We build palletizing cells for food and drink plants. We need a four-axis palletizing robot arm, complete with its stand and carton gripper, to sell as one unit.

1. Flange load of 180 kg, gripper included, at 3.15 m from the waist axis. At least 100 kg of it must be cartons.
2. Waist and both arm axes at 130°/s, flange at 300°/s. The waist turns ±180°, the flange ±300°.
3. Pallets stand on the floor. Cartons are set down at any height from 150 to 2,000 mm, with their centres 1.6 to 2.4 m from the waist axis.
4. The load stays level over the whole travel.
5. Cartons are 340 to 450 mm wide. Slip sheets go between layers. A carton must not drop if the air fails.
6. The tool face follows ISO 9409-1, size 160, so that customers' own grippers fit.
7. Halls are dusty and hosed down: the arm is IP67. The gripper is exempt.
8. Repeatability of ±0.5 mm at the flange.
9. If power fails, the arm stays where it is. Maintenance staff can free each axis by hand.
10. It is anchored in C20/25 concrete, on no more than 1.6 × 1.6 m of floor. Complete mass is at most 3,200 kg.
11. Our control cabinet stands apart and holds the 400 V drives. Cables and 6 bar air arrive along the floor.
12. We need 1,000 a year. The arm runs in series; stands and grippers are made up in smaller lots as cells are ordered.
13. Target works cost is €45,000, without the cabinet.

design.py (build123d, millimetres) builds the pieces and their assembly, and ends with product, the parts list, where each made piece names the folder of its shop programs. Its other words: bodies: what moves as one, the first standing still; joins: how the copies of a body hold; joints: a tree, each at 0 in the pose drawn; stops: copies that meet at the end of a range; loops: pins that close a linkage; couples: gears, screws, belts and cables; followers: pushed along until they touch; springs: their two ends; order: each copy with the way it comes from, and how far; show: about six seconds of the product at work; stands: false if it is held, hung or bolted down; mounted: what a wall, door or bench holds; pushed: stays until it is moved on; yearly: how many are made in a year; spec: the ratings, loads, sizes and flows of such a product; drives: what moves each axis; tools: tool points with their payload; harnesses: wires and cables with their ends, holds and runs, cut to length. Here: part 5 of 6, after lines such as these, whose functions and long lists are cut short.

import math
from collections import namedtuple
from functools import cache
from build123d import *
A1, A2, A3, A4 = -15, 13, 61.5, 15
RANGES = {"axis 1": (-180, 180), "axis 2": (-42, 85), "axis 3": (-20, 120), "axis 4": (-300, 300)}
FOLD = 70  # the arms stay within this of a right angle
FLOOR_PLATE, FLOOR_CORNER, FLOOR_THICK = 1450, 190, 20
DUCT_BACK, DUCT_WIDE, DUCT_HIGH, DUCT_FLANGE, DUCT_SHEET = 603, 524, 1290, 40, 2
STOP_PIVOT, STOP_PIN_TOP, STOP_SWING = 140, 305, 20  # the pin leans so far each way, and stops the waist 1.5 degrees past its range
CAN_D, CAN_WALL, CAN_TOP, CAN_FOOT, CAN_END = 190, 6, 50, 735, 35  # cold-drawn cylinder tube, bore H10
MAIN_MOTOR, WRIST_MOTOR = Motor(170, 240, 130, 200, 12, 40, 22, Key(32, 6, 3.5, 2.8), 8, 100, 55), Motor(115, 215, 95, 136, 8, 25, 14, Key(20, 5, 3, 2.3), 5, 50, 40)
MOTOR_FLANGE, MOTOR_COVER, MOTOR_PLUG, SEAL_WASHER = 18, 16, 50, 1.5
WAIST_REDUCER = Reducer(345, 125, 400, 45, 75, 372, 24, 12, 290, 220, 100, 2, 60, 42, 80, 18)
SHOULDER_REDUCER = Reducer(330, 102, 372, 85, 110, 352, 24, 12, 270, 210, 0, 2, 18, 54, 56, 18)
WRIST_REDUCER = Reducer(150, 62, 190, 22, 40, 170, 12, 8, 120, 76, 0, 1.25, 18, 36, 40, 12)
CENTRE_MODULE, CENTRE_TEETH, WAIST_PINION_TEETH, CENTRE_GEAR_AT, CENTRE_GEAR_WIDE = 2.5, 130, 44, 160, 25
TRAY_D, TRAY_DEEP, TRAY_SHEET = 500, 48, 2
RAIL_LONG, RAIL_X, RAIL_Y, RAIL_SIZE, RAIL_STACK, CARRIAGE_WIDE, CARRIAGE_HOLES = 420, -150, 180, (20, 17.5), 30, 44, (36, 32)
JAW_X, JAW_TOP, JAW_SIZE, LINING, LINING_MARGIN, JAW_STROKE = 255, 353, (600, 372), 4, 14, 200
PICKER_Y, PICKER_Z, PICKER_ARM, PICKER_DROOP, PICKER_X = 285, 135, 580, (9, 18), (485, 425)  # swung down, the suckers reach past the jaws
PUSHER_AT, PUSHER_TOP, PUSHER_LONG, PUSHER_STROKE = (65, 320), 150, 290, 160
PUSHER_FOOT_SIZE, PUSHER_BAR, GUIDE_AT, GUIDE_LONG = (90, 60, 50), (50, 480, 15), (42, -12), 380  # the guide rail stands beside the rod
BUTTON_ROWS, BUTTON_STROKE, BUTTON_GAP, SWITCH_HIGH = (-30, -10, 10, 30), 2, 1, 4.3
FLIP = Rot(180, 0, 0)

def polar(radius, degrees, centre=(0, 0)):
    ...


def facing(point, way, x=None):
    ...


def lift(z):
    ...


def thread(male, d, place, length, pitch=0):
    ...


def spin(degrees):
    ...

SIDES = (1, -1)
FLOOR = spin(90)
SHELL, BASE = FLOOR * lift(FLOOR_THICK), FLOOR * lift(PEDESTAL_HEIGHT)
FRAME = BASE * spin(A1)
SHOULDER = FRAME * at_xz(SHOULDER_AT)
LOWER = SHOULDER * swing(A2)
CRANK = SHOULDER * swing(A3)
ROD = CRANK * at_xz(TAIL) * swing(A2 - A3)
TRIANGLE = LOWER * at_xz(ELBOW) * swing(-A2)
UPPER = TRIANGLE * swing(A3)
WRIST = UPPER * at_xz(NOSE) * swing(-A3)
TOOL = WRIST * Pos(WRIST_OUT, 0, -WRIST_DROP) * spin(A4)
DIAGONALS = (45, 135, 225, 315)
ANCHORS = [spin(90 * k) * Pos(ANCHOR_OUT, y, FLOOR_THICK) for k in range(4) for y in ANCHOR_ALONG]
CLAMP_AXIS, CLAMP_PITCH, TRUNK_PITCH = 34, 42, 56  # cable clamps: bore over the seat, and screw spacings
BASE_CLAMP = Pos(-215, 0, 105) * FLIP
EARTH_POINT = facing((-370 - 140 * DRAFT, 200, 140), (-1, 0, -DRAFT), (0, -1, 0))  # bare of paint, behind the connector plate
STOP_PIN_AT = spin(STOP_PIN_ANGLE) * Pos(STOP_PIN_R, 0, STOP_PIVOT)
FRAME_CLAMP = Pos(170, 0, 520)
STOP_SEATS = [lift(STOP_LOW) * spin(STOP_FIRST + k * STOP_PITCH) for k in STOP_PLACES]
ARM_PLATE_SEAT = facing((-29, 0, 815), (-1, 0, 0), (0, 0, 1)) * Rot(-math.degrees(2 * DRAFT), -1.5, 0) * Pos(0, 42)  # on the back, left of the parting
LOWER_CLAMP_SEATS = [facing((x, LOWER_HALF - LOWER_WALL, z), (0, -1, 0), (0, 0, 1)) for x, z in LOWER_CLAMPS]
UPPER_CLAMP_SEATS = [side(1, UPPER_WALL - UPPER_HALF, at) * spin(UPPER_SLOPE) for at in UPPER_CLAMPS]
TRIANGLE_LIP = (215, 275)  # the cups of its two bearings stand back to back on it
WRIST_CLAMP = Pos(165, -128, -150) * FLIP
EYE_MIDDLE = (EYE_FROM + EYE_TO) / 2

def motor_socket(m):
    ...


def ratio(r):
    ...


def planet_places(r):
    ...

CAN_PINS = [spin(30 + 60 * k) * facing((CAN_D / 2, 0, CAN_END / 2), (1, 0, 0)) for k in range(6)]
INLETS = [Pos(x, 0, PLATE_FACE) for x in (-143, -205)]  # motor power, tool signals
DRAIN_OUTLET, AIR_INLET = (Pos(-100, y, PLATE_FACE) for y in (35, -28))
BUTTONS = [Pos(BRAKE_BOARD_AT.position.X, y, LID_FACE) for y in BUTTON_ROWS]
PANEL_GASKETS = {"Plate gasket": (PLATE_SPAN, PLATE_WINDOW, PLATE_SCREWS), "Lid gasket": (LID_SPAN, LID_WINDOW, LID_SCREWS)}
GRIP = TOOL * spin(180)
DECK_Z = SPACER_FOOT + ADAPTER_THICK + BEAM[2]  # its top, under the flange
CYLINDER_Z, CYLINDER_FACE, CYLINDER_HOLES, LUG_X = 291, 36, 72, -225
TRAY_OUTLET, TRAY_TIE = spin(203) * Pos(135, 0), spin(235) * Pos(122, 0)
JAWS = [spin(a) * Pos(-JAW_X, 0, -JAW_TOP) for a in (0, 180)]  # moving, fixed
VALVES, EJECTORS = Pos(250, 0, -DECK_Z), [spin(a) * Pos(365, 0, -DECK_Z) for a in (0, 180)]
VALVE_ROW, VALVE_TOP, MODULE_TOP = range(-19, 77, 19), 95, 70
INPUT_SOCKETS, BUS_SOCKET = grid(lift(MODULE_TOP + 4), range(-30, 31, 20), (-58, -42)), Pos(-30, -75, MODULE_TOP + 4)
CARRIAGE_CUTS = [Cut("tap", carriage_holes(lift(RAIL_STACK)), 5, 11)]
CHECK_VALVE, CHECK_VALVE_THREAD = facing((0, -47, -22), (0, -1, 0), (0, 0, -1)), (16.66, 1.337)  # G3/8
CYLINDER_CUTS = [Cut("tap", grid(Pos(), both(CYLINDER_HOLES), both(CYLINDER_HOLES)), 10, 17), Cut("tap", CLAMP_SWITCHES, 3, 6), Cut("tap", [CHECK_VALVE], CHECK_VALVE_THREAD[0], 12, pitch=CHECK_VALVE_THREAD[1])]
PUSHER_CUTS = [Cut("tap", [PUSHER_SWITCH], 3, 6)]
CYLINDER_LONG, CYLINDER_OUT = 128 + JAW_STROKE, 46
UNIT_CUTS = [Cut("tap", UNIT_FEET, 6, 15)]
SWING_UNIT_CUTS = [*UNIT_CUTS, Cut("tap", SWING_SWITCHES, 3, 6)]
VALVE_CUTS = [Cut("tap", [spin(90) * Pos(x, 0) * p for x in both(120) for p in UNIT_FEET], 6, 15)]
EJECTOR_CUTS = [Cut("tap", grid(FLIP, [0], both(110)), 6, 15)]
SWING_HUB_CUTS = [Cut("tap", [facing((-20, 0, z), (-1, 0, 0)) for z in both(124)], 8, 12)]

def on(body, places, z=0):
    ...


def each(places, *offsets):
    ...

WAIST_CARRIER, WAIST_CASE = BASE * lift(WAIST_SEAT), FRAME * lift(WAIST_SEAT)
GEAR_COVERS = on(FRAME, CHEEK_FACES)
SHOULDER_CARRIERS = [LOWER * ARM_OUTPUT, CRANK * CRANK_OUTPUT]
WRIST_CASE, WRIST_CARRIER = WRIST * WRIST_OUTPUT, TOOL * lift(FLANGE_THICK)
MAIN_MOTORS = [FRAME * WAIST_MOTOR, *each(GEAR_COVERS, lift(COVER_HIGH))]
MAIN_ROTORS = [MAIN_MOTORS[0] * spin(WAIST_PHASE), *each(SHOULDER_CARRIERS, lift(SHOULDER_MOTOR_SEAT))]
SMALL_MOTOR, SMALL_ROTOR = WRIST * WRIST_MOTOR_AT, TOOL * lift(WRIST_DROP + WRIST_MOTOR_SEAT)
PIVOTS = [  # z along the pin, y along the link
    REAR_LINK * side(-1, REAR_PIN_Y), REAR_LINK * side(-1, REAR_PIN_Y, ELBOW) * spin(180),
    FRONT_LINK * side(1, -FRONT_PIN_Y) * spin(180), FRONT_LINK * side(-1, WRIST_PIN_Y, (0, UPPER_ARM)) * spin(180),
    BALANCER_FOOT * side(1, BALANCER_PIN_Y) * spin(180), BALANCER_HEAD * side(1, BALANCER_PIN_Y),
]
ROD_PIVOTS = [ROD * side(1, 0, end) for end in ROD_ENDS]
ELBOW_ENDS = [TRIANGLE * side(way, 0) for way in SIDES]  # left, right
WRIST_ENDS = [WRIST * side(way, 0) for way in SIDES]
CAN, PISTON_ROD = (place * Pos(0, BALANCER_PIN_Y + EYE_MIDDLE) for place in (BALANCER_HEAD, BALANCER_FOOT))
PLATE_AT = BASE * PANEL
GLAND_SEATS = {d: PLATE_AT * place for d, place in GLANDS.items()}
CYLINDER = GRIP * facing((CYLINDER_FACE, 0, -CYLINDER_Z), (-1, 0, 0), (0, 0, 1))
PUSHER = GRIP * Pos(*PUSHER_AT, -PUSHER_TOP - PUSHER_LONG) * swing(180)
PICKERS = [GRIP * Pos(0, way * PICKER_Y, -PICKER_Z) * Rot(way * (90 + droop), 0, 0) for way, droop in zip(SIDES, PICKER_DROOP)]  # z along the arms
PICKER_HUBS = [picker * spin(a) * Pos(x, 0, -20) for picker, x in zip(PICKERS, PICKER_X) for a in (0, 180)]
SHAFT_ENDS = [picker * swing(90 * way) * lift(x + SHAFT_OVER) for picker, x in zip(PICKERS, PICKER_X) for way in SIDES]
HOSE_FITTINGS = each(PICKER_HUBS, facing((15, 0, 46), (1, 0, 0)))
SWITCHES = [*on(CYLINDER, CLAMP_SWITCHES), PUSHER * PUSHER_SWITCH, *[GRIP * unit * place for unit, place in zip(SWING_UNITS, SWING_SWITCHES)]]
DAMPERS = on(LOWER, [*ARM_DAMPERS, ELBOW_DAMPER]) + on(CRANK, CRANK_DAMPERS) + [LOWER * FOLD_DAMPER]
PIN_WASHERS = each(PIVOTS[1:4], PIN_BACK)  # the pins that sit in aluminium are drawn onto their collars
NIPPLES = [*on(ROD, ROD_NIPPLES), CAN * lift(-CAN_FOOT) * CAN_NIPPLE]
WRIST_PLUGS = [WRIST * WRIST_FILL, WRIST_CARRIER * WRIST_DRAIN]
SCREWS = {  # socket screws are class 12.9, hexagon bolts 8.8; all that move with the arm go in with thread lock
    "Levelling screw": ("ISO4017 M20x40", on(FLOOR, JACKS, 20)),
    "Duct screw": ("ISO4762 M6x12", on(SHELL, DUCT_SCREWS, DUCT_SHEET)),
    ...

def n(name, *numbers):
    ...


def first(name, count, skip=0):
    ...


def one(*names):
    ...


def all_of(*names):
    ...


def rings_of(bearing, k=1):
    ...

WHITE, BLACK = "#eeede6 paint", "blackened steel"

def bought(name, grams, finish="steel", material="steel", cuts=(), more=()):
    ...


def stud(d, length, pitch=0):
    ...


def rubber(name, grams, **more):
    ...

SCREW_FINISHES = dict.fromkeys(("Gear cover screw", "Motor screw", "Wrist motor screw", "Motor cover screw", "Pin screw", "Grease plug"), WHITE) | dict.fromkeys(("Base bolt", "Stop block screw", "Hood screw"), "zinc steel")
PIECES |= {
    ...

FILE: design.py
    **{rail: bought(f"profile rail and carriage 20, standard, {long} long, 17.8 kN", round(2.21 * long), "ground steel") for rail, long in (("Rail", RAIL_LONG), ("Guide rail", GUIDE_LONG))},
    **{carriage: bought(f"profile rail and carriage 20, standard, {long} long, 17.8 kN", 300, "ground steel", cuts=CARRIAGE_CUTS) for carriage, long in (("Carriage", RAIL_LONG), ("Guide carriage", GUIDE_LONG))},
    "Clamp cylinder": bought("ISO air cylinder 80 x 200, magnetic piston, 3016 N at 6 bar", 3040, "anodised aluminium", "aluminium", CYLINDER_CUTS),
    "Clamp cylinder rod": bought("ISO air cylinder 80 x 200, magnetic piston, 3016 N at 6 bar", 1520, "chrome", more=[thread(True, 20, lift(CYLINDER_OUT) * FLIP, 40, 1.5)]),
    "Check valve": bought("pilot-operated check valve G3/8 with through pilot port, hand release and pressure switch 24 V", 120, "anodised aluminium", "aluminium", more=stud(CHECK_VALVE_THREAD[0], 9, CHECK_VALVE_THREAD[1])),
    "Beam cap": bought("ribbed insert for box tube 80 x 40 x 3", 14, "black plastic", "LDPE"),
    "Shaft plug": bought("ribbed insert for round tube 20 x 3", 2.5, "black plastic", "LDPE"),
    "Position switch": bought("magnetic cylinder sensor 24 V PNP, with lead and M8 plug", 12, "black plastic", "PA6"),
    "Pusher cylinder": bought("air cylinder 40 x 160, magnetic piston, 754 N at 6 bar", 1000, "anodised aluminium", "aluminium", PUSHER_CUTS),
    "Pusher cylinder rod": bought("air cylinder 40 x 160, magnetic piston, 754 N at 6 bar", 450, "chrome", more=[thread(True, 12, lift(7) * FLIP, 24, 1.25)]),
    "Swing unit": bought("pneumatic rotary actuator with hollow shaft 20, 10 N m at 6 bar, with adjustable end stops", 2600, "black paint", "aluminium", SWING_UNIT_CUTS),
    "Swing unit hub": bought("pneumatic rotary actuator with hollow shaft 20, 10 N m at 6 bar, with adjustable end stops", 900, cuts=SWING_HUB_CUTS),
    "Shaft bearing": bought("pedestal plain bearing, bore 20, height 95", 480, "anodised aluminium", "aluminium", UNIT_CUTS),
    "Sheet sucker": rubber("bellows sucker 52 for slip sheets, M12 stem", 35, more=stud(12, 12)),
    "Hose fitting": bought("rotary push-in fitting M10 x 1 for 8 mm hose", 14, "nickel", "brass", more=stud(10, 7, 1)),
    "Valve terminal": bought("valve terminal, six 5/2 double-solenoid valves 24 V 1 W, one pressure regulator plate, push-in ports, the two spare ones blanked, bus node with 8 inputs", 1600, "#b8a63a plastic", "aluminium", VALVE_CUTS),
    "Ejector": bought("vacuum ejector with silencer and vacuum switch 24 V, push-in ports", 380, "#1d3160 plastic", "aluminium", EJECTOR_CUTS),
    **{name: {"bought": standard, "finish": SCREW_FINISHES.get(name, BLACK)} for name, (standard, _) in SCREWS.items()},
}

# ================================================================ bodies and joints


def case_of(prefix, k=1):
    return [f"{prefix} reducer case-{k}", f"{prefix} output seal-{k}", *first(f"{prefix} main bearing outer ring", 2, 2 * k - 2)]


def carrier_of(prefix, k=1):  # the discs also orbit on the eccentrics
    return [f"{prefix} reducer carrier-{k}", *first(f"{prefix} main bearing inner ring", 2, 2 * k - 2), *first(f"{prefix} cycloid disc", 2, 2 * k - 2)]


def eccentrics_of(prefix, k=1):
    return first(f"{prefix} eccentric shaft", 3, 3 * k - 3)


def motor_part(axis, *parts):
    return [f"Wrist motor {part}-1" if axis == 4 else f"Motor {part}-{axis}" for part in parts]


def stator_of(axis):
    return motor_part(axis, "housing", "stator", "brake", "resolver", "shaft seal") + (first("Wrist motor bearing", 2) if axis == 4 else first("Motor bearing", 2, 2 * axis - 2))


def motor_of(axis):
    return stator_of(axis) + motor_part(axis, "O-ring", "gasket", "cover") + first("Motor cover screw", 4, 4 * axis - 4) + [MOTOR_PLUGS[axis]]


def eye_of(k):
    return ["Balancer eye-1" if k == 6 else f"Link eye-{k}"] + [f"{name}-{k}" for name in ("Pivot bearing outer ring", "Pivot seal", "Pivot cap", "Grease plug")]


def pin_of(k):
    return [f"{name}-{k}" for name in ("Pivot pin", "Pivot bearing inner ring", "Pivot lock nut")[k == 6:]] + [f"Pin washer-{k - 1}", f"Pin screw-{k - 1}"] * (1 < k < 5)


def rod_pin_of(k):
    return [f"{name}-{k}" for name in ("Rod shaft", "Rod bearing inner ring", "Thrust washer", "Cover washer", "Shaft lock screw")]


def jaw_of(k):
    return [f"Jaw head-{k}", f"Jaw plate-{k}", f"Jaw lining-{k}", *first("Jaw rib", 6, 6 * k - 6)]


def picker_of(k):
    return [PICKER_SHAFTS[k], f"Swing unit hub-{k}", *[copy for name in ("Picker hub", "Picker arm", "Sheet sucker", "Hose fitting", "Hub set screw", "Shaft set screw") for copy in first(name, 2, 2 * k - 2)]]


def pairs(*names):
    return [copy for name in names for copy in first(name, 2)]


PINION_OF = {1: "Waist pinion-1", 2: "Shoulder pinion-1", 3: "Shoulder pinion-2", 4: "Wrist pinion-1"}
PINION_BOLTS = dict(enumerate(all_of("Pinion bolt", "Wrist pinion bolt"), 1))
MOTOR_PLUGS = {1: "Angled motor plug-1", 2: "Motor plug-1", 3: "Motor plug-2", 4: "Angled motor plug-2"}
PICKER_SHAFTS = {1: "Long picker shaft-1", 2: "Short picker shaft-1"}
GEARBOXES = {  # axis: name, copy, sizes, the carrier's place and body, the case's body
    1: ("Waist", 1, WAIST_REDUCER, WAIST_CARRIER, "base", "frame"),
    2: ("Shoulder", 1, SHOULDER_REDUCER, SHOULDER_CARRIERS[0], "lower arm", "frame"),
    3: ("Shoulder", 2, SHOULDER_REDUCER, SHOULDER_CARRIERS[1], "crank", "frame"),
    4: ("Wrist", 1, WRIST_REDUCER, WRIST_CARRIER, "tool", "wrist"),
}
BODIES = {
    "base": one("Floor plate", "Base") + carrier_of("Waist"),
    "stop pin": one("Stop pin"),
    "frame": one("Frame", "Cable sleeve", "Centre seal", "Waist reducer O-ring") + pairs("Stop block", "Gear cover", "Gear cover O-ring", "Shoulder reducer O-ring", "Drain coupling") + first("Oil plug", 6) + first("Sleeve washer", 3)
    + case_of("Waist") + case_of("Shoulder", 1) + case_of("Shoulder", 2) + motor_of(1) + motor_of(2) + motor_of(3) + pin_of(1) + pin_of(5) + n("Trunk clamp", 2) + n("Trunk clamp screw", 3, 4)
    + all_of("Waist case screw", "Sleeve screw", "Stop block screw", "Shoulder case screw", "Gear cover screw", "Motor screw"),
    "lower arm": one("Lower arm", "Crank bearing outer ring", "Left journal", "Right journal", "Tie rod", "Tie rod washer", "Tie rod nut", "Triangle lock nut") + carrier_of("Shoulder", 1)
    + first("Shoulder carrier screw", 9) + first("Seal washer", 9) + n("Damper", 1, 2, 3, 6) + first("Damper screw", 6) + first("Damper screw", 2, 10) + n("Rating plate", 2) + pairs("Elbow bearing inner ring", "Ring nut", "Nut cover", "Triangle bearing inner ring", "Arm clamp") + first("Arm clamp screw", 4) + pin_of(6),
    "crank": one("Crank", "Crank journal", "Crank bearing inner ring") + carrier_of("Shoulder", 2) + first("Shoulder carrier screw", 9, 9) + first("Seal washer", 9, 9) + n("Damper", 4, 5) + first("Damper screw", 4, 6) + rod_pin_of(1),
    "rod": one("Parallel rod") + pairs("Rod bearing outer ring", "Thrust washer seal", "Cover washer seal", "Rod circlip", "Grease nipple"),
    "upper arm": one("Upper arm", "Wrist shaft") + pairs("Elbow bearing outer ring", "Elbow seal", "Wrist bearing inner ring") + rod_pin_of(2) + n("Pivot lock nut", 7, 8) + n("Arm clamp", 3, 4) + first("Arm clamp screw", 4, 4),
    "triangle": one("Triangle", "Triangle seal", "Elbow cap") + pairs("Triangle bearing outer ring") + pin_of(2) + pin_of(3),
    "rear link": one("Rear link tube") + eye_of(1) + eye_of(2),
    "front link": one("Front link tube") + eye_of(3) + eye_of(4),
    "balancer can": one("Balancer can", "Balancer head", "Balancer foot", "Guide bush", "Outer spring", "Inner spring", "Spring guide") + n("Grease nipple", 3) + all_of("Jack plug") + first("Can pin", 6) + eye_of(6),
    "balancer rod": one("Piston rod", "Piston rod foot", "Piston rod head", "Piston", "Piston guide ring", "Piston nut") + eye_of(5),
    "wrist": one("Wrist housing", "Wrist reducer O-ring", "Wrist clamp", "Wrist oil plug") + pairs("Wrist bearing outer ring", "Wrist cap") + n("Pivot seal", 7, 8) + pin_of(4)
    + case_of("Wrist") + motor_of(4) + all_of("Wrist motor screw", "Wrist case screw", "Wrist clamp screw"),
    "tool": one("Tool flange", "Tool dowel", "Tray", "Tray rim", "Gripper spacer", "Adapter plate", "Gripper deck", "Cylinder bracket", "Clamp cylinder", "Pusher block", "Pusher cylinder", "Valve terminal")
    + one("Check valve", "Guide hanger", "Guide carriage") + n("Wrist oil plug", 2) + first("Beam sleeve", 4) + first("Beam cap", 4) + first("Position switch", len(SWITCHES)) + all_of("Guide carriage screw", "Hanger screw", "Switch screw")
    + carrier_of("Wrist") + pairs("Gripper beam", "Rail", "Jaw post", "Swing unit", "Shaft bearing", "Ejector") + jaw_of(2)
    + all_of("Flange screw", "Tool screw", "Spacer screw", "Gripper frame screw", "Rail screw", "Post screw", "Bracket screw", "Cylinder screw", "Unit screw", "Pusher screw"),
    "jaw": jaw_of(1) + one("Jaw lug", "Clamp cylinder rod", "Clamp rod nut") + pairs("Jaw riser") + first("Carriage", 4) + all_of("Riser screw", "Lug screw"),
    "pusher": one("Pusher cylinder rod", "Pusher nut", "Pusher foot", "Pusher bar", "Guide rail") + all_of("Bar screw", "Guide rail screw"),
    "picker 1": picker_of(1) + n("Shaft plug", 1, 2),
    "picker 2": picker_of(2) + n("Shaft plug", 3, 4),
    "centre gear": one("Centre gear"),
    **{f"button {axis}": n("Brake release plunger", axis) for axis in GEARBOXES},
    **{f"rotor {axis}": motor_part(axis, "rotor", "key") + [pinion, PINION_BOLTS[axis]] for axis, pinion in PINION_OF.items()},
    **{f"eccentric {axis}{letter}": [copy] for axis, (prefix, k, *_) in GEARBOXES.items() for letter, copy in zip("abc", eccentrics_of(prefix, k))},
}


def point(place, x=0, y=0, z=0):
    return [round(v, 4) for v in (place * Pos(x, y, z)).position]


def way(place, x=0, y=0, z=0):
    return [round(v, 7) for v in ((place * Pos(x, y, z)).position - place.position).normalized()]


def joint(name, parent, child, place, axis=(0, 1, 0), kind="hinge", **more):
    return {"name": name, "type": kind, "on": parent, "moves": child, "at": point(place), "axis": way(place, *axis), **more}


def loop(a, b, place):
    return {"between": [a, b], "at": point(place), "axis": way(FRAME, y=1)}


def travel(axis, drawn):
    return [end - drawn for end in RANGES[axis]]


Z = (0, 0, 1)
EYE_CENTRES = each(PIVOTS, lift(EYE_MIDDLE))
JOINTS = [
    joint("axis 1", "base", "frame", WAIST_CASE, Z, range=travel("axis 1", A1)),
    joint("stop pin", "base", "stop pin", BASE * STOP_PIN_AT, (1, 0, 0), range=[-STOP_SWING, STOP_SWING], holds_by="load", posed=True),
    # The controller also keeps axes 2 and 3 within FOLD of each other, and the gripper clear of frame and pedestal
    joint("axis 2", "frame", "lower arm", SHOULDER, range=travel("axis 2", A2), after={"axis 3": 21.5 - A3}),
    joint("axis 3", "frame", "crank", SHOULDER, range=travel("axis 3", A3), after={"axis 2": RANGES["axis 3"][1] - FOLD - A2}),
    joint("elbow", "lower arm", "upper arm", TRIANGLE),
    joint("rod foot", "crank", "rod", ROD),
    joint("triangle", "lower arm", "triangle", TRIANGLE * Pos(0, -sum(TRIANGLE_LIP) / 2)),
    joint("wrist tilt", "upper arm", "wrist", WRIST),
    joint("rear link foot", "frame", "rear link", EYE_CENTRES[0], Z),
    joint("front link head", "triangle", "front link", EYE_CENTRES[2], Z),
    joint("balancer head", "lower arm", "balancer can", EYE_CENTRES[5], Z),
    joint("balancer stroke", "balancer can", "balancer rod", CAN * lift(-CAN_FOOT), (0, 0, -1), "slide", range=[-5, 250]),
    joint("axis 4", "wrist", "tool", WRIST_CASE, Z, range=travel("axis 4", A4)),
    joint("clamp", "tool", "jaw", GRIP * Pos(-JAW_X, 0, -CYLINDER_Z), (1, 0, 0), "slide", range=[0, JAW_STROKE]),
    joint("pusher", "tool", "pusher", PUSHER, Z, "slide", range=[0, PUSHER_STROKE]),
    *[joint(f"picker {k}", "tool", f"picker {k}", place, (turn, 0, 0), range=[0, 90 - droop]) for k, place, turn, droop in zip((1, 2), PICKERS, SIDES, PICKER_DROOP)],
    *[joint(f"button {axis}", "base", f"button {axis}", PLATE_AT * place, (0, 0, -1), "slide", range=[0, BUTTON_STROKE]) for axis, place in enumerate(BUTTONS, 1)],
    joint("centre gear", "base", "centre gear", WAIST_CARRIER * lift(CENTRE_GEAR_AT), Z),
    *[joint(f"rotor {axis}", GEARBOXES[axis][5], f"rotor {axis}", place, Z) for axis, place in enumerate([*MAIN_ROTORS, SMALL_ROTOR], 1)],
    *[joint(f"eccentric {axis}{letter}", body, f"eccentric {axis}{letter}", carrier * place * lift(r.length), Z) for axis, (_, _, r, carrier, body, _) in GEARBOXES.items() for letter, place in zip("abc", planet_places(r))],
]
LOOPS = [loop("rod", "upper arm", ROD_PIVOTS[1]), loop("rear link", "triangle", EYE_CENTRES[1]), loop("front link", "wrist", EYE_CENTRES[3]), loop("balancer rod", "frame", EYE_CENTRES[4])]
CARRIER_SENSE = {1: -1, 2: 1, 3: -1, 4: 1}  # how a carrier turns in its case, about its own z, as its axis turns
COUPLES = [
    *[{"follows": f"eccentric {axis}{letter}", "drive": f"axis {axis}", "ratio": -CARRIER_SENSE[axis] * r.pins, "between": [copy, (case_of if axis == 1 else carrier_of)(prefix, k)[0]], "unit": True}
      for axis, (prefix, k, r, *_) in GEARBOXES.items() for letter, copy in zip("abc", eccentrics_of(prefix, k))],
    {"follows": "centre gear", "drive": "eccentric 1a", "ratio": -WAIST_REDUCER.planet / WAIST_REDUCER.sun, "between": one("Centre gear", "Waist eccentric shaft")},
    {"follows": "rotor 1", "drive": "axis 1", "ratio": ratio(WAIST_REDUCER) * CENTRE_TEETH / WAIST_PINION_TEETH, "between": one("Waist pinion", "Centre gear")},
    *[{"follows": f"rotor {axis}", "drive": f"axis {axis}", "ratio": CARRIER_SENSE[axis] * ratio(r), "between": [PINION_OF[axis], eccentrics_of(prefix, k)[0]], "planet": True}
      for axis, (prefix, k, r, *_) in GEARBOXES.items() if axis > 1],
]


def joined(kind, host, *guests):
    return [[guest, host, kind] for guest in guests]


PIN_HOSTS = one("Frame", "Triangle", "Triangle", "Wrist housing", "Frame")
EYE_HOSTS = one("Rear link tube", "Rear link tube", "Front link tube", "Front link tube", "Piston rod foot", "Balancer head")
JOINS = [  # the welds are MAG fillets on steel and MIG fillets on aluminium
    *joined("weld", "Pedestal shell-1", "Floor plate-1", "Top plate-1", *first("Gusset", 4)),
    *joined("weld", "Floor plate-1", *first("Gusset", 4)),
    ["Rating plate-1", "Base-1", "glue"], ["Rating plate-2", "Lower arm-1", "glue"],
    *joined("press", "Frame-1", "Centre seal-1"),
    *[[pinion, *motor_part(axis, "rotor"), "press"] for axis, pinion in PINION_OF.items()],  # the keys lie shut in between them
    *joined("press", "Crank journal-1", "Crank-1", "Crank bearing inner ring-1"),
    *joined("press", "Lower arm-1", *one("Left journal", "Right journal")),
    *joined("press", "Left journal-1", "Nut cover-1", "Pivot bearing inner ring-6"),
    *joined("press", "Right journal-1", "Nut cover-2", *pairs("Triangle bearing inner ring")),
    # Slow anaerobic retaining compound of medium strength, on degreased seats: it cures once the preload is set, and keeps the cones from creeping. The shoulders bear the thrust.
    ["Left journal-1", "Elbow bearing inner ring-1", "glue"], ["Right journal-1", "Elbow bearing inner ring-2", "glue"],
    *joined("press", "Parallel rod-1", *pairs("Rod bearing outer ring", "Thrust washer seal", "Cover washer seal")),
    *joined("snap", "Parallel rod-1", *pairs("Rod circlip")),
    *joined("press", "Rod shaft-1", "Crank-1", *rod_pin_of(1)[1:4]),
    *joined("press", "Rod shaft-2", "Upper arm-1", *rod_pin_of(2)[1:4]),
    *joined("press", "Upper arm-1", "Wrist shaft-1", *pairs("Elbow bearing outer ring", "Elbow seal")),
    *joined("press", "Wrist shaft-1", *pairs("Wrist bearing inner ring")),
    *joined("press", "Triangle-1", "Triangle seal-1", "Elbow cap-1", *pairs("Triangle bearing outer ring")),
    *joined("press", "Wrist housing-1", *pairs("Wrist bearing outer ring", "Wrist cap"), *n("Pivot seal", 7, 8)),

    *[join for k, host in enumerate(PIN_HOSTS, 1) for join in joined("press", f"Pivot pin-{k}", host, f"Pivot bearing inner ring-{k}")],
    *[join for k, host in enumerate(EYE_HOSTS, 1) for join in joined("press", *eye_of(k)[:4]) + joined("weld", host, eye_of(k)[0])],
    *joined("weld", "Piston rod-1", "Piston rod foot-1", "Piston rod head-1"),
    *joined("weld", "Balancer can-1", "Balancer head-1"),
    *joined("press", "Balancer foot-1", "Guide bush-1", "Spring guide-1", *first("Can pin", 6)),
    *joined("press", "Balancer can-1", *first("Can pin", 6)),
    *[[f"Floor cable plug-{k}", f"Inlet-{k}", "press"] for k in (1, 2)],  # pushed in, and locked by the inlet's lever
    *joined("press", "Tool flange-1", "Tool dowel-1"),
    *joined("weld", "Tray-1", "Tray rim-1", "Gripper spacer-1"),
    *[join for k in (1, 2) for join in joined("weld", f"Gripper beam-{k}", *n("Beam sleeve", k, k + 2))],
    *[join for k in (1, 2) for host, end in ((f"Gripper beam-{k}", "Beam cap"), (PICKER_SHAFTS[k], "Shaft plug")) for join in joined("press", host, *first(end, 2, 2 * k - 2))],
    *[join for k in (1, 2) for join in joined("weld", f"Jaw head-{k}", f"Jaw plate-{k}", *jaw_of(k)[3:]) + joined("weld", f"Jaw plate-{k}", *jaw_of(k)[3:]) + joined("glue", f"Jaw plate-{k}", f"Jaw lining-{k}")],
    *[[f"Picker arm-{k}", f"Picker hub-{k}", "glue"] for k in range(1, 5)],  # retaining compound, which also seals the vacuum
]

# ================================================================ order of assembly


def put(names, place, axis=Z, travel=150):
    return {"put": [names] if isinstance(names, str) else names, "from": way(place, *axis), "travel": travel}


def shift(place, x=0, y=0, z=0):
    return [round(v, 3) for v in (place * Pos(x, y, z)).position - place.position]


def led(name, place, *moves):
    return {"put": [name], "path": [shift(place, *move) for move in moves]}


def drive_in(name, count=0, skip=0):
    """Screws that lie side by side, along their axis."""
    standard, places = SCREWS[name]
    return put(first(name, count or len(places), skip), places[skip], travel=int(standard.split("x")[1]) + 5)


def group(name, start, *steps):
    return {"group": name, "steps": [{"put": [start] if isinstance(start, str) else start}, *steps]}


BACK, LEFT, RIGHT = (0, 0, -1), (0, 1, 0), (0, -1, 0)


def reducer_group(axis, *more):
    prefix, k, r, place, *_ = GEARBOXES[axis]
    o_ring = put(f"{prefix} reducer O-ring-{k}", place, BACK if r is SHOULDER_REDUCER else Z, 250)
    return group(f"reducer {axis}", case_of(prefix, k) + carrier_of(prefix, k) + eccentrics_of(prefix, k) + list(more), o_ring)


def motor_steps(axis, place):
    m, rotor = (WRIST_MOTOR, SMALL_ROTOR) if axis == 4 else (MAIN_MOTOR, MAIN_ROTORS[axis - 1])
    return [
        group(f"pinion {axis}", PINION_OF[axis], put(motor_part(axis, "key"), rotor, (1, 0, 0), 20)),
        group(f"motor {axis}", stator_of(axis) + motor_part(axis, "rotor"), put(f"@pinion {axis}", place, BACK, 60), put(PINION_BOLTS[axis], place, BACK, 130), put(motor_part(axis, "O-ring"), place, BACK, 100),
              put(motor_part(axis, "gasket"), place, Z, 20), put(motor_part(axis, "cover"), place, Z, 20), drive_in("Motor cover screw", 4, 4 * axis - 4), put(MOTOR_PLUGS[axis], place * motor_socket(m), Z, 15)),
        put(f"@motor {axis}", place, Z, 100),
        drive_in("Wrist motor screw") if axis == 4 else drive_in("Motor screw", 4, 4 * axis - 4),
    ]


def shoulder_steps(k):
    cover = GEAR_COVERS[k - 1]
    return [
        reducer_group(k + 1), put(f"@reducer {k + 1}", cover), drive_in("Shoulder case screw", 24, 24 * k - 24),
        put(first("Seal washer", 9, 9 * k - 9), cover), drive_in("Shoulder carrier screw", 9, 9 * k - 9),
        group(f"gear cover {k}", f"Gear cover-{k}", put(f"Gear cover O-ring-{k}", cover, BACK, 20)), put(f"@gear cover {k}", cover), drive_in("Gear cover screw", 12, 12 * k - 12),
        put([*first("Oil plug", 2, 2 * k), f"Drain coupling-{k}"], cover, Z, 20), *motor_steps(k + 1, MAIN_MOTORS[k]),
    ]


def eye_steps(k):
    return [put(f"Pivot seal-{k}", PIVOTS[k - 1], BACK, 20), put(rings_of("Pivot", k), PIVOTS[k - 1], Z, 50)]


def closing_steps(*pivots):
    return [put(f"{name}-{k}", PIVOTS[k - 1], Z, 16) for k in pivots for name in ("Pivot lock nut", "Pivot cap", "Grease plug")]


def pin_steps(k):
    return [put(f"Pivot pin-{k}", PIVOTS[k - 1]), put(f"Pin washer-{k - 1}", PIN_WASHERS[k - 2], Z, 20), drive_in("Pin screw", 1, k - 2)]


def damper_steps(*numbers):
    return [step for k in numbers for step in (put(f"Damper-{k}", DAMPERS[k - 1], Z, 22), drive_in("Damper screw", 2, 2 * k - 2))]


def switch_steps(*numbers):
    return [step for k in numbers for step in (put(f"Position switch-{k}", SWITCHES[k - 1], Z, 20), drive_in("Switch screw", 1, k - 1))]


def link_group(name, tube_copy, a, b):
    return group(name, tube_copy, *[put(f"Link eye-{k}", PIVOTS[k - 1], RIGHT, 30) for k in (a, b)], *eye_steps(a), *eye_steps(b))


def jaw_group(k, *more):
    place = GRIP * JAWS[k - 1]
    return group(f"jaw {k}", f"Jaw head-{k}", put(f"Jaw plate-{k}", place, BACK), put(jaw_of(k)[3:], place, (-1, 0, -1)), put(f"Jaw lining-{k}", place, (1, 0, 0)), *more)


def picker_steps(k):
    hub = PICKER_HUBS[k - 1]
    return [group(f"picker arm {k}", f"Picker hub-{k}", put(f"Picker arm-{k}", hub), put(f"Sheet sucker-{k}", hub), put(f"Hose fitting-{k}", hub, (1, 0, 0))), put(f"@picker arm {k}", hub, (1, 0, 0), 35), drive_in("Hub set screw", 1, k - 1)]


ORDER = [
    # pedestal
    {"put": one("Floor plate")}, put("Pedestal shell-1", BASE), put("Top plate-1", BASE), *[put(f"Gusset-{k}", FLOOR * spin(a), (1, 0, 1), 100) for k, a in enumerate(DIAGONALS, 1)],
    drive_in("Levelling screw"), put(first("Anchor", len(ANCHORS)), BASE, Z, 40), put(pairs("Guide sleeve"), BASE),
    # waist, built upside down
    group("waist", "Frame-1", put("Centre seal-1", FRAME, Z, 30), reducer_group(1, "Centre gear-1"), put("@reducer 1", FRAME, BACK, 250), drive_in("Waist case screw"), put("Oil plug-2", FRAME, BACK, 20),
          group("foot", "Base-1", put(one("Stop pin", "Rating plate"), BASE), drive_in("Stop pin screw")),
          put("@foot", BASE, BACK), drive_in("Waist carrier screw"), put("Hose fitting-5", BASE, BACK, 250)),
    put("@waist", BASE), *[step for k in range(0, 8, 2) for step in (put(first("Base washer", 2, k), BASE), drive_in("Base bolt", 2, k))],
    put("Cable sleeve-1", FRAME, Z, 170), put(first("Sleeve washer", 3), FRAME, Z, 20), drive_in("Sleeve screw"), put("Oil plug-1", FRAME, Z, 30),
    *[step for k, seat in enumerate(STOP_SEATS) for step in (put(f"Stop block-{k + 1}", FRAME * seat, (1, 0, 0)), drive_in("Stop block screw", 1, 2 * k), drive_in("Stop block screw", 1, 2 * k + 1))],
    *motor_steps(1, MAIN_MOTORS[0]), put("Pivot pin-1", PIVOTS[0]), put("Pivot pin-5", PIVOTS[4]),
    # shoulder
    group("lower arm", "Lower arm-1", put(rings_of("Crank"), LOWER, RIGHT), *damper_steps(1, 2, 3, 6), put("Rating plate-2", LOWER * ARM_PLATE_SEAT),
          group("crank", "Crank-1", put("Crank journal-1", CRANK, LEFT), *damper_steps(4, 5)), put("@crank", CRANK, RIGHT, 40)),
    put("@lower arm", FRAME, Z, 520), *shoulder_steps(1), *shoulder_steps(2),
    # elbow and parallel rod
    group("upper arm", "Upper arm-1", *[put(names, end) for k, end in enumerate(ELBOW_ENDS, 1) for names in (rings_of("Elbow", k), f"Elbow seal-{k}")]),
    # Each journal is pressed into the fork and slides into its cone, up to its shoulder, so that the rollers take no pressing force.
    # The tie rod, drawn to 45 N m, clamps the cones between the shoulders and preloads the bearings with 11 kN;
    # the ring nuts, at 60 N m, then centre the arm in its fork, and leave 7 kN.
    put("@upper arm", LOWER, (1, 0, 2), 300), *[put(name, end, Z, 180) for name, end in zip(one("Left journal", "Right journal"), ELBOW_ENDS)],
    *[put(name, ELBOW_ENDS[1], Z, 410) for name in one("Tie rod", "Tie rod washer", "Tie rod nut")],
    *[put(f"{name}-{k}", end, Z, 180) for k, end in enumerate(ELBOW_ENDS, 1) for name in ("Ring nut", "Nut cover")],
    group("rod", "Parallel rod-1", put(rings_of("Rod", 1), ROD, LEFT), put(rings_of("Rod", 2), ROD, LEFT), put(pairs("Rod circlip"), ROD, LEFT), put(pairs("Cover washer seal"), ROD, LEFT), put(pairs("Thrust washer seal"), ROD, RIGHT),
          put(pairs("Cover washer"), ROD, LEFT), put(pairs("Thrust washer"), ROD, RIGHT), put(pairs("Grease nipple"), NIPPLES[0])),
    put("@rod", ROD, (-1, 0, 1), 250), put(pairs("Rod shaft"), ROD, RIGHT, 160), drive_in("Shaft lock screw"),
    # wrist
    group("wrist", "Wrist housing-1", reducer_group(4), put("@reducer 4", WRIST, BACK), drive_in("Wrist case screw"), *[put(f"Wrist oil plug-{k}", plug) for k, plug in enumerate(WRIST_PLUGS, 1)],
          put("Tool flange-1", WRIST, BACK), drive_in("Flange screw"), put("Tool dowel-1", WRIST, BACK), *motor_steps(4, SMALL_MOTOR), *pin_steps(4)),
    # the shaft is pressed in to its collar; the seals follow, over sleeves on its threads
    put("@wrist", UPPER, (1, 0, 0), 200), put("Wrist shaft-1", WRIST, LEFT, 260),
    *[put(names, end, Z, 60) for k, end in enumerate(WRIST_ENDS, 1) for names in (f"Pivot seal-{k + 6}", rings_of("Wrist", k), f"Pivot lock nut-{k + 6}", f"Wrist cap-{k}")],
    # levelling links
    link_group("front link", "Front link tube-1", 3, 4), put("@front link", FRAME, RIGHT, 60),
    group("triangle", "Triangle-1", *pin_steps(2), *pin_steps(3), put(rings_of("Triangle", 1), FRAME, LEFT), put("Triangle seal-1", FRAME, LEFT), put(rings_of("Triangle", 2), FRAME, RIGHT)),
    put("@triangle", FRAME, RIGHT), put("Triangle lock nut-1", FRAME, RIGHT), put("Elbow cap-1", FRAME, RIGHT),
    link_group("rear link", "Rear link tube-1", 1, 2), put("@rear link", FRAME, RIGHT, 60), *closing_steps(1, 2, 3, 4),
    # balancer: a press holds the springs down for the piston's nut, and two jack screws hold the unit at its length until it hangs on its pins
    group("balancer", "Piston rod-1", put("Piston rod head-1", CAN), put("Piston rod foot-1", CAN, BACK), put("Link eye-5", CAN, BACK),
          group("can foot", "Balancer foot-1", put("Guide bush-1", CAN)), *[put(name, CAN, Z, 700) for name in ("@can foot", *one("Spring guide", "Inner spring", "Outer spring", "Piston", "Piston nut", "Piston guide ring"))],
          group("can", "Balancer head-1", put("Balancer eye-1", CAN), put("Balancer can-1", CAN, BACK)), put("@can", CAN, Z, 700),
          *[put(f"Can pin-{k}", CAN * pin, Z, 40) for k, pin in enumerate(CAN_PINS, 1)], put("Grease nipple-3", NIPPLES[2], Z, 30), *eye_steps(5), *eye_steps(6)),
    put("@balancer", FRAME, LEFT, 60), *closing_steps(5, 6), drive_in("Jack plug"),
    # gripper
    group("tray", "Gripper spacer-1", put("Tray-1", TOOL), put("Tray rim-1", TOOL)),
    put("@tray", TOOL, BACK), drive_in("Tool screw"), put("Adapter plate-1", TOOL, BACK), drive_in("Spacer screw"),
    group("gripper", "Gripper deck-1", *[put([f"Swing unit-{k}", f"Swing unit hub-{k}"], GRIP) for k in (1, 2)], put(pairs("Shaft bearing", "Ejector") + one("Valve terminal", "Pusher block"), GRIP), drive_in("Unit screw"), *switch_steps(4, 5),
          *[put([f"Rail-{k}", *first("Carriage", 2, 2 * k - 2)], GRIP, BACK) for k in (1, 2)], drive_in("Rail screw", 4, 3), drive_in("Rail screw", 4, 10),
          *[{**drive_in("Rail screw", 3, 7 * k), "aside": {copy: shift(GRIP, 220) for copy in first("Carriage", 2, 2 * k)}} for k in (0, 1)],
          group("cylinder", one("Clamp cylinder", "Clamp cylinder rod"), put("Cylinder bracket-1", CYLINDER, Z, 300), drive_in("Cylinder screw"), put("Jaw lug-1", CYLINDER), put("Clamp rod nut-1", CYLINDER),
                put("Check valve-1", CYLINDER * CHECK_VALVE), *switch_steps(1, 2)),
          put("@cylinder", GRIP, BACK), drive_in("Bracket screw"), put(pairs("Jaw riser", "Jaw post"), GRIP, BACK),
          jaw_group(1), put("@jaw 1", GRIP, BACK), drive_in("Riser screw"), drive_in("Lug screw"), jaw_group(2), put("@jaw 2", GRIP, BACK), drive_in("Post screw"),
          group("pusher", one("Pusher cylinder", "Pusher cylinder rod"), *switch_steps(3)), put("@pusher", GRIP, LEFT), drive_in("Pusher screw"), put("Pusher nut-1", GRIP, BACK),
          group("guide", "Pusher foot-1", put(one("Guide rail", "Guide carriage"), GRIP, (1, 0, 0)), drive_in("Guide rail screw"), put("Guide hanger-1", GRIP, (1, 0, 0)), drive_in("Guide carriage screw")),
          put("@guide", GRIP, BACK, 320), drive_in("Hanger screw"), put("Pusher bar-1", GRIP, BACK), drive_in("Bar screw"),
          put(list(PICKER_SHAFTS.values()), GRIP, (1, 0, 0), 900), drive_in("Shaft set screw"), *[step for k in (3, 4, 1, 2) for step in picker_steps(k)],
          *[step for k in (1, 2) for step in (group(f"beam {k}", f"Gripper beam-{k}", put(n("Beam sleeve", k, k + 2), GRIP)), put(f"@beam {k}", GRIP))],
          *[put(n("Beam cap", k, k + 2) + n("Shaft plug", k, k + 2), SHAFT_ENDS[k - 1], Z, 20) for k in (1, 2)]),
    put("@gripper", TOOL, BACK), drive_in("Gripper frame screw"),
    # the harness is drawn in before board, plate and lid are plugged and screwed down
    put(first("Standoff", 4) + one("Backup battery"), PLATE_AT, Z, 360), drive_in("Inlet screw", 2, 8), put(one(*PANEL_GASKETS), PLATE_AT, Z, 300),
    # the clamps come in on it, at their marks, and are screwed shut from outside; the base's is reached through the pedestal's hand hole
    led("Trunk clamp-1", BASE, (0, 0, -360), (-500, 0, 0)), drive_in("Trunk clamp screw", 2), led("Trunk clamp-2", FRAME, (0, 0, 10), (400, 0, 0)), drive_in("Trunk clamp screw", 2, 2),
    led("Arm clamp-1", LOWER, (0, -70, 0), (0, 0, -260), (300, 0, 0)), led("Arm clamp-2", LOWER, (0, -70, 0), (0, 0, 85), (-200, 0, 0)), drive_in("Arm clamp screw", 4),
    led("Arm clamp-3", UPPER, (0, 10, 0), (170, 0, -28), (0, -150, 0)), led("Arm clamp-4", UPPER, (0, 37, 0), (135, 0, -35), (0, 0, -150)), drive_in("Arm clamp screw", 4, 4),
    led("Wrist clamp-1", WRIST, (0, 0, -15), (0, -200, 0)), drive_in("Wrist clamp screw"), put(one("Resolver gland", "Brake gland"), PLATE_AT, Z, 360),
    drive_in("Earth screw"), put("Measurement board-1", PLATE_AT, Z, 360), drive_in("Board screw", 4),
    group("connector plate", "Connector plate-1", put(pairs("Inlet") + one("Drain outlet", "Air inlet"), PLATE_AT), drive_in("Inlet screw", 8)),
    put("@connector plate", PLATE_AT, Z, 320), drive_in("Plate screw"),
    group("lid", "Service lid-1", put("Data socket-1", PLATE_AT), *[put([f"Brake release button-{axis}", f"Brake release plunger-{axis}"], PLATE_AT, Z, 20) for axis in GEARBOXES],
          put(first("Standoff", 4, 4), PLATE_AT, BACK), put("Brake board-1", PLATE_AT, BACK), drive_in("Board screw", 4, 4)),
    put("@lid", PLATE_AT, Z, 320), drive_in("Lid screw"), put(pairs("Floor cable plug"), PLATE_AT, Z, 30), put("Hood plate-1", BASE, Z, 30), drive_in("Hood screw"),
    led("Duct-1", BASE, (-50, 0, 0), (0, 0, 45), (-250, 0, 0)), drive_in("Duct screw", 3), drive_in("Duct screw", 3, 3),
]

# ================================================================ wiring
#
# The controller stands in a cabinet of its own, with the servo drives, the brake relay and the stop circuit that cuts both.
# rail       source                 volts, amps    cable                   feeds
# U V W 1-3  servo drives 1 to 3    400, 12        Inlet-1, 6 x 2.5        motors 1 to 3; 35 A at their peak, on contacts of 40 A
# U V W 4    servo drive 4          400, 4         Inlet-1, 6 x 1          wrist motor
# PE         the cabinet's earth    -              Inlet-1, 2.5            the base, by its earth screw; each motor, by a core of its cable; the motor cables' screens, by the plugs' shells
# RELEASE    brake relay            24, 3.5        Inlet-1, brake board    the four brakes, by two cores of each motor cable
# +24V_BRK   cabinet supply         24, 1          Inlet-1, brake board    one brake, while its release button is held
# +24V       cabinet supply         24, 0.2        Data socket-1           measurement board: four resolvers and thermistors, 8 x 0.25 with the screen on pin 9; RS-422 to the controller
# BAT        backup battery         7.2, 0.0004    its own lead            the turn counters and, in bursts, the resolvers, while the power is off
# +24V_TOOL  cabinet supply         24, 0.5        Inlet-2, tray loop      valve terminal, with its field bus; its 8 inputs: 5 position switches, clamp pressure, 2 vacuum switches
# air        the plant's line       6 bar          Air inlet-1, tray loop  valve terminal: clamp, pusher, two swing units, two ejectors

X = (1, 0, 0)


def end(copy, by, place, z=0, out=Z, **more):
    return {"on": copy, "by": by, "at": point(place, z=z), "out": way(place, *out), **more}


def hold(copy, seat):
    return {"by": copy, "at": point(seat, z=CLAMP_AXIS), "along": way(seat, 1), "after": copy}


def via(place, *points):
    return [point(place, *p) for p in points]


def tied(*run):
    return {"via": list(run), "cover": "ties"}


def cable(kind, start, stop, cores, **more):
    return {"kind": kind, "from": start, "to": stop, "cores": [[net, str(a), str(b), colour, amps] for net, a, b, colour, amps in cores], **more}


def hose(d, colour, start="a", stop="b"):
    return {"kind": f"{colour} PU hose", "d": d, "from": start, "to": stop}


def motor_cores(axis):
    amps, pin = (4 if axis == 4 else 12), 4 * axis - 4
    phases = [(f"{phase}{axis}", pin + k, k, colour, amps) for k, (phase, colour) in enumerate(zip("UVW", ("brown", "black", "grey")), 1)]
    return [*phases, ("PE", pin + 4, 4, "green-yellow", 0), (f"BRK{axis}", 16 + axis, 5, "red", 0.5 if axis == 4 else 1), ("0V_BRK", 21 + axis // 3, 6, "blue", 1)]


COLOURS = "white brown green yellow grey pink blue red black".split()  # DIN 47100
RESOLVER_PINS = "EXC_P EXC_N SIN{} VMID COS{} VMID PTC{} GND GND".split()  # the last is the screen
DATA_PINS = "+24V GND TX_P TX_N RX_P RX_N".split()
BRAKE_PINS = {"BRK1": 17, "BRK2": 18, "BRK3": 19, "BRK4": 20, "0V_BRK": 25, "RELEASE": 23, "+24V_BRK": 24}  # the board's plug in turn, and the inlet's pins
TOOL_PINS = {"+24V_TOOL": 1, "0V_TOOL": 3, "BUS_H": 2, "BUS_L": 4}  # the inlet's pins in turn, and those of the M8 plug, IEC 61076-2-104


def straight(nets, amps, skip=0):
    return [(net, k, k + skip, colour, amps) for k, (net, colour) in enumerate(zip(nets, COLOURS), 1)]


def motor_end(axis):
    socket = SMALL_MOTOR * motor_socket(WRIST_MOTOR) if axis == 4 else MAIN_MOTORS[axis - 1] * motor_socket(MAIN_MOTOR)
    mouth = socket * (lift(14) if axis in (2, 3) else facing((0, -MOTOR_PLUG / 2, 18), (0, -1, 0)))
    return end(*motor_part(axis, "housing"), "M40 15", mouth, amps=40, drawn=MOTOR_PLUGS[axis], fitted_in_place=True, keyed="by the length of its branch")  # a hybrid plug: power and signal contacts


TRAY_LOOP = [(165, 275, 35), (220, 315, -25), *[(236, a, -38) for a in (350, 20, 55, 85)], (178, 108, -38), *[(118, a, -38) for a in (85, 45, 0, -45, -80)]]  # radius, angle, height
ROBOT_HARNESS = {
    "name": "Robot",
    "after": "Plate gasket-1",
    "ends": {
        "power": end("Connector plate-1", "heavy-duty 26", PLATE_AT * INLETS[0], -20, BACK, drawn="Inlet-1", amps=40, fitted_in_place=True, keyed="by coding pins"),
        "signals": end("Connector plate-1", "heavy-duty 10", PLATE_AT * INLETS[1], -20, BACK, drawn="Inlet-2", amps=10, fitted_in_place=True, keyed="by coding pins"),
        "air": end("Air inlet-1", "fitting", PLATE_AT * AIR_INLET, -18, BACK),
        "earth": end("Earth screw-1", "ring M6", BASE * EARTH_POINT, out=X, row=way(BASE * EARTH_POINT, z=1)),
        "brakes": {"board": "Brake board-1", "ref": "J1"},
        **{f"resolver {axis}": {"board": "Measurement board-1", "ref": f"J{axis}", "keyed": "by numbered sleeves"} for axis in GEARBOXES},
        **{f"motor {axis}": motor_end(axis) for axis in GEARBOXES},
        "tool air": end("Valve terminal-1", "fitting", GRIP * VALVES * Pos(10, -75, MODULE_TOP)),
        "tool signals": end("Valve terminal-1", "M8 4", GRIP * VALVES * BUS_SOCKET),
    },
    "holds": {
        "base": hold("Trunk clamp-1", BASE * BASE_CLAMP),
        **{name: {"by": f"{name.capitalize()}-1", "at": point(seat, z=10), "along": way(seat, z=1), "after": f"{name.capitalize()}-1"} for name, seat in zip(("resolver gland", "brake gland"), GLAND_SEATS.values())},
        "frame": hold("Trunk clamp-2", FRAME * FRAME_CLAMP),
        **{f"arm {k}": hold(f"Arm clamp-{k}", seat) for k, seat in enumerate(on(LOWER, LOWER_CLAMP_SEATS) + on(UPPER, UPPER_CLAMP_SEATS), 1)},
        "wrist": hold("Wrist clamp-1", WRIST * WRIST_CLAMP),
        "tray": {"tie": "Tray-1", "at": point(TOOL * TRAY_TIE, z=8 - TRAY_DEEP), "along": way(TOOL * TRAY_TIE, y=1)},
    },
    "runs": [
        tied("power", 300, *via(BASE, (-330, 110, 90)), "base"), ["signals", 350, *via(BASE, (-385, 170, 55), (-310, 90, 45)), "base"], ["air", 280, *via(BASE, (-335, 78, 60)), "base"],
        ["earth", 170, *via(BASE, (-365, 120, 145)), "power"],
        tied("brakes", 260, *via(PLATE_AT, (185, 0, -42), (190, -45, -38), (150, -45, -15), (142, -30, -55)), "brake gland"),
        tied("brake gland", 470, *via(BASE, (-300, -110, 120), (-310, 0, 165), (-340, 135, 160)), "power"),
        *[[f"resolver {axis}", 218, *via(PLATE_AT, (40, 12 * axis - 30, -8), (-22, 0, -60)), "resolver gland"] for axis in GEARBOXES], ["resolver gland", 175, "base"],
        # the trunk hangs in a loop in the pedestal: 1.3 m of it lie on axis 1, and twist 150 degrees a metre at most
        ["base", 3150, *via(BASE, (-90, -60, 30), (0, -200, -160), (0, -320, -650), (0, -170, -980), (0, 0, -780), (0, 0, -200), (0, 0, 220), (0, 0, 430)), *via(FRAME, (50, 0, 540)), "frame"],
        ["frame", 560, *via(FRAME, (270, 70, 540), (170, 140, 520), (30, 165, 530)), "motor 1"],
        *[["frame", 760, *via(FRAME, (290, way * 120, 530), (300, way * 265, 522), (300, way * 400, 510), (300, way * 535, 590)), f"motor {axis}"] for axis, way in zip((2, 3), SIDES)],
        ["frame", 720, *via(FRAME, (320, 10, 630), (375, 30, 814)), "arm 1"],
        tied("arm 1", 590, "arm 2"),
        ["arm 2", 1120, *via(LOWER, (30, 20, 1080)), *via(UPPER, (-70, 0, 0), (-40, 0, 140), (150, -15, 200)), "arm 3"],
        tied("arm 3", 800, "arm 4"),
        ["arm 4", 610, *via(UPPER, (1290, 0, -50)), *via(WRIST, (-20, -50, -130), (60, -120, -184)), "wrist"],
        ["wrist", 450, *via(WRIST, (300, -135, -150), (390, -60, -80)), "motor 4"],
        # hose and cable lie along the tray's rim, turn, and come back along its hub; the turn rolls round by a third of axis 4's angle
        {"via": ["wrist", 1460, *via(TOOL * spin(-A4), *[(*polar(r, a), z) for r, a, z in TRAY_LOOP]), "tray"], "cover": "spiral"},
        ["tray", 320, *via(GRIP, (130, 45, -52), (200, -35, -80)), "tool air"], ["tray", 270, *via(GRIP, (122, 45, -52), (175, -35, -75)), "tool signals"],
    ],
    "wires": [
        ["PE", "power.26", "earth.1", "2.5 mm2 green-yellow"],
        *[[net, f"brakes.{k}", f"power.{pin}", f"0.75 mm2 {colour}", 1 if net[0] in "B+" else 3.5] for k, ((net, pin), colour) in enumerate(zip(BRAKE_PINS.items(), COLOURS), 1)],
    ],
    "cables": [
        *[cable(f"6x{1 if axis == 4 else 2.5} screened robot cable", "power", f"motor {axis}", motor_cores(axis)) for axis in GEARBOXES],
        *[cable("8x0.25 screened robot cable", f"resolver {axis}", f"motor {axis}", straight([net.format(axis) for net in RESOLVER_PINS], 0.05, 6)) for axis in GEARBOXES],
        cable("4x0.34 screened robot cable", "signals", "tool signals", [(net, k, pin, colour, 0.5) for k, ((net, pin), colour) in enumerate(zip(TOOL_PINS.items(), COLOURS), 1)]),
        hose(10, "blue", "air", "tool air"),
    ],
}


def line(name, start, stop, length, points, what, **more):
    """A harness of one cable or hose."""
    return {"name": name, "ends": {"a": start, "b": stop}, "runs": [["a", length, *points, "b"]], "cables": [what], **more}


def board_lead(name, start, ref, length, points, nets, amps):
    """Twisted wires to the measurement board."""
    return {"name": name, "after": "Plate gasket-1", "ends": {"a": start, "b": {"board": "Measurement board-1", "ref": ref}}, "runs": [{"via": ["a", length, *via(PLATE_AT, *points), "b"], "cover": "twisted"}],
            "wires": [[net, f"a.{k}", f"b.{k}", f"AWG24 {colour}", amps] for k, (net, colour) in enumerate(nets, 1)]}


def port(copy, at, out, by="fitting"):
    return end(copy, by, GRIP * facing(at, out))


def floor_line(name, start, length, y, lane, what):
    """Out of the hood, down the duct and away over the floor to the controller."""
    loop = via(BASE, (-660, y, 60), (-570, y * 0.8, -40), (-545, 22 * lane, -400))
    notch = via(FLOOR, (-515, 22 * lane, 200), (-DUCT_BACK, 22 * lane, 45))
    edge = {"by": "tape", "on": "Floor plate-1", "at": point(FLOOR, -700, 28 * lane - 30, FLOOR_THICK + what["d"] / 2 + 0.3), "along": way(FLOOR, -3, -2.5, 0.3)}
    floor = via(FLOOR, (-770 - 18 * lane, -130, 22), (-790 - 24 * lane, -390, 15))
    stop = {"by": "open", "at": point(FLOOR, -715 - 24 * lane, -820, 12), "out": way(FLOOR, -1, 3, 0.4)}
    return line(name, start, stop, length, [*loop, *notch, "edge", 835 + 32 * lane, *floor], what, holds={"edge": edge})


Strap = namedtuple("Strap", "x y along length")  # a self-adhesive tie mount on the gripper's deck, and the free length after it


def gripper_line(name, start, stop, what, length, *steps):
    holds, points = {}, []
    for step in steps:
        if isinstance(step, Strap):
            points += [f"strap {len(holds) + 1}", step.length]
            holds[points[-2]] = {"by": "tape", "on": "Gripper deck-1", "at": point(GRIP, step.x, step.y, what["d"] / 2 + 0.3 - DECK_Z), "along": way(GRIP, *step.along)}
        else:
            points.append(point(GRIP, *step))
    return line(name, start, stop, length, points, what, holds=holds, after="@beam 2")


def valve(k, way):
    """One of the two ports on top of a valve."""
    return end("Valve terminal-1", "fitting", GRIP * VALVES * Pos(18 * way, VALVE_ROW[k], VALVE_TOP))


def check_valve(y, z, by="fitting"):
    return end("Check valve-1", by, CYLINDER * CHECK_VALVE * Pos(15, y, z), out=X)


def switch(k):
    return end(f"Position switch-{k}", "lead", SWITCHES[k - 1] * Pos(24, 0, 4.5), out=X)


def sensor_lead(k, name, sensor, *run):
    plug = end("Valve terminal-1", "M8 3", GRIP * VALVES * INPUT_SOCKETS[k], keyed="by numbered sleeves")
    cores = [("+24V_TOOL", 1, 1, "brown", 0.02), (f"IN{k + 1}", 2, 4, "black", 0.01), ("0V_TOOL", 3, 3, "blue", 0.02)]  # a three-pole M8 has pins 1, 3 and 4
    return gripper_line(f"{name} lead", sensor, plug, cable("3x0.14 cable", "a", "b", cores, d=3), *run)


def vacuum_hose(k):
    """From an ejector, over the picker arms, to the fitting on one of their hubs."""
    x, y, reach = SIDES[k % 2], SIDES[k // 2], PICKER_X[k // 2]
    loop = via(GRIP, (x * 400, y * 70, -85), (x * (reach + 85), y * 190, -95))
    return line(f"Vacuum hose {k + 1}", port(f"Ejector-{k % 2 + 1}", (x * 365, y * 45, 60 - DECK_Z), Z), end(f"Hose fitting-{k + 1}", "fitting", HOSE_FITTINGS[k], 20), reach - 30, loop, hose(8, "red"))


PORT_Z = 20 - DECK_Z
VALVE_HOSES = [  # name, from, to, length, way
    ("Clamp closing hose", valve(2, -1), check_valve(-7, 15), 355, (205, 15, -95), (183, 0, -160), (165, -55, -240)),
    ("Clamp pilot hose", valve(2, 1), check_valve(7, 35), 400, (220, 25, -80), (175, -10, -160), (150, -75, -245)),
    ("Clamp opening hose", check_valve(-7, 35), port("Clamp cylinder-1", (342, -47, -CYLINDER_Z), RIGHT), 325, (290, -115, -295)),
    ("Pusher down hose", valve(4, -1), port("Pusher cylinder-1", (65, 347, -175), LEFT), 310, (215, 120, -100), (195, 200, -180), Strap(192, PICKER_Y, LEFT, 275), (175, 375, -205), (105, 410, -178)),
    ("Pusher up hose", valve(4, 1), port("Pusher cylinder-1", (65, 347, -415), LEFT), 320, (245, 120, -95), (218, 200, -180), Strap(214, PICKER_Y, LEFT, 390), (205, 385, -265), (110, 410, -395)),
    *[(f"Swing hose {k}{letter}", valve(slot, i), port(f"Swing unit-{k}", (290 + 20 * i, way * 240, -165), (0, -way, 0)), length, (270 + 20 * i, way * 125, -100))
      for k, way, slot, length in ((1, 1, 5, 215), (2, -1, 0, 275)) for letter, i in zip("ab", SIDES)],
    ("Ejector hose 1", valve(3, 1), port("Ejector-1", (365, 65, PORT_Z), LEFT), 255, (305, 65, -95), (350, 115, -165)),
    ("Ejector hose 2", valve(1, 1), port("Ejector-2", (-365, -65, PORT_Z), RIGHT), 440, (255, -60, -68), (215, -165, -120), (150, -195, -205), Strap(70, -195, (-1, 0, 0), 290), Strap(-220, -195, (-1, 0, 0), 250), (-335, -175, -218)),
]
SENSORS = [  # name, sensor, length, way; in the order of the inputs
    ("Clamp pressure", check_valve(7, 15, "lead"), 315, (160, -68, -240), (175, -62, -130), (197, -58, -95)),
    ("Clamp open", switch(1), 250, (172, -50, -225), (178, -42, -130), (198, -42, -95)),
    ("Picker 2 up", switch(5), 220, (235, -200, -110), (238, -100, -92)),
    ("Clamp empty", switch(2), 335, (195, -52, -255), (184, -30, -190), (186, -25, -120), (215, -32, -88)),
    ("Vacuum 2", port("Ejector-2", (-365, -65, PORT_Z + 22), RIGHT, "lead"), 210, (-352, -150, -195), Strap(-250, -172, X, 360), Strap(110, -172, X, 335), (195, -172, -175), (215, -110, -105), (228, -60, -85)),
    ("Pusher up", switch(3), 180, (110, 350, -190), (160, 358, -212), Strap(172, PICKER_Y, RIGHT, 425), (178, 195, -185), (195, 130, -122), (240, 10, -80)),
    ("Vacuum 1", port("Ejector-1", (365, -65, PORT_Z + 22), RIGHT, "lead"), 190, (345, -95, -150), (305, -70, -95)),
    ("Picker 1 up", switch(4), 350, (240, 205, -115), (295, 110, -120), (298, 0, -90)),
]
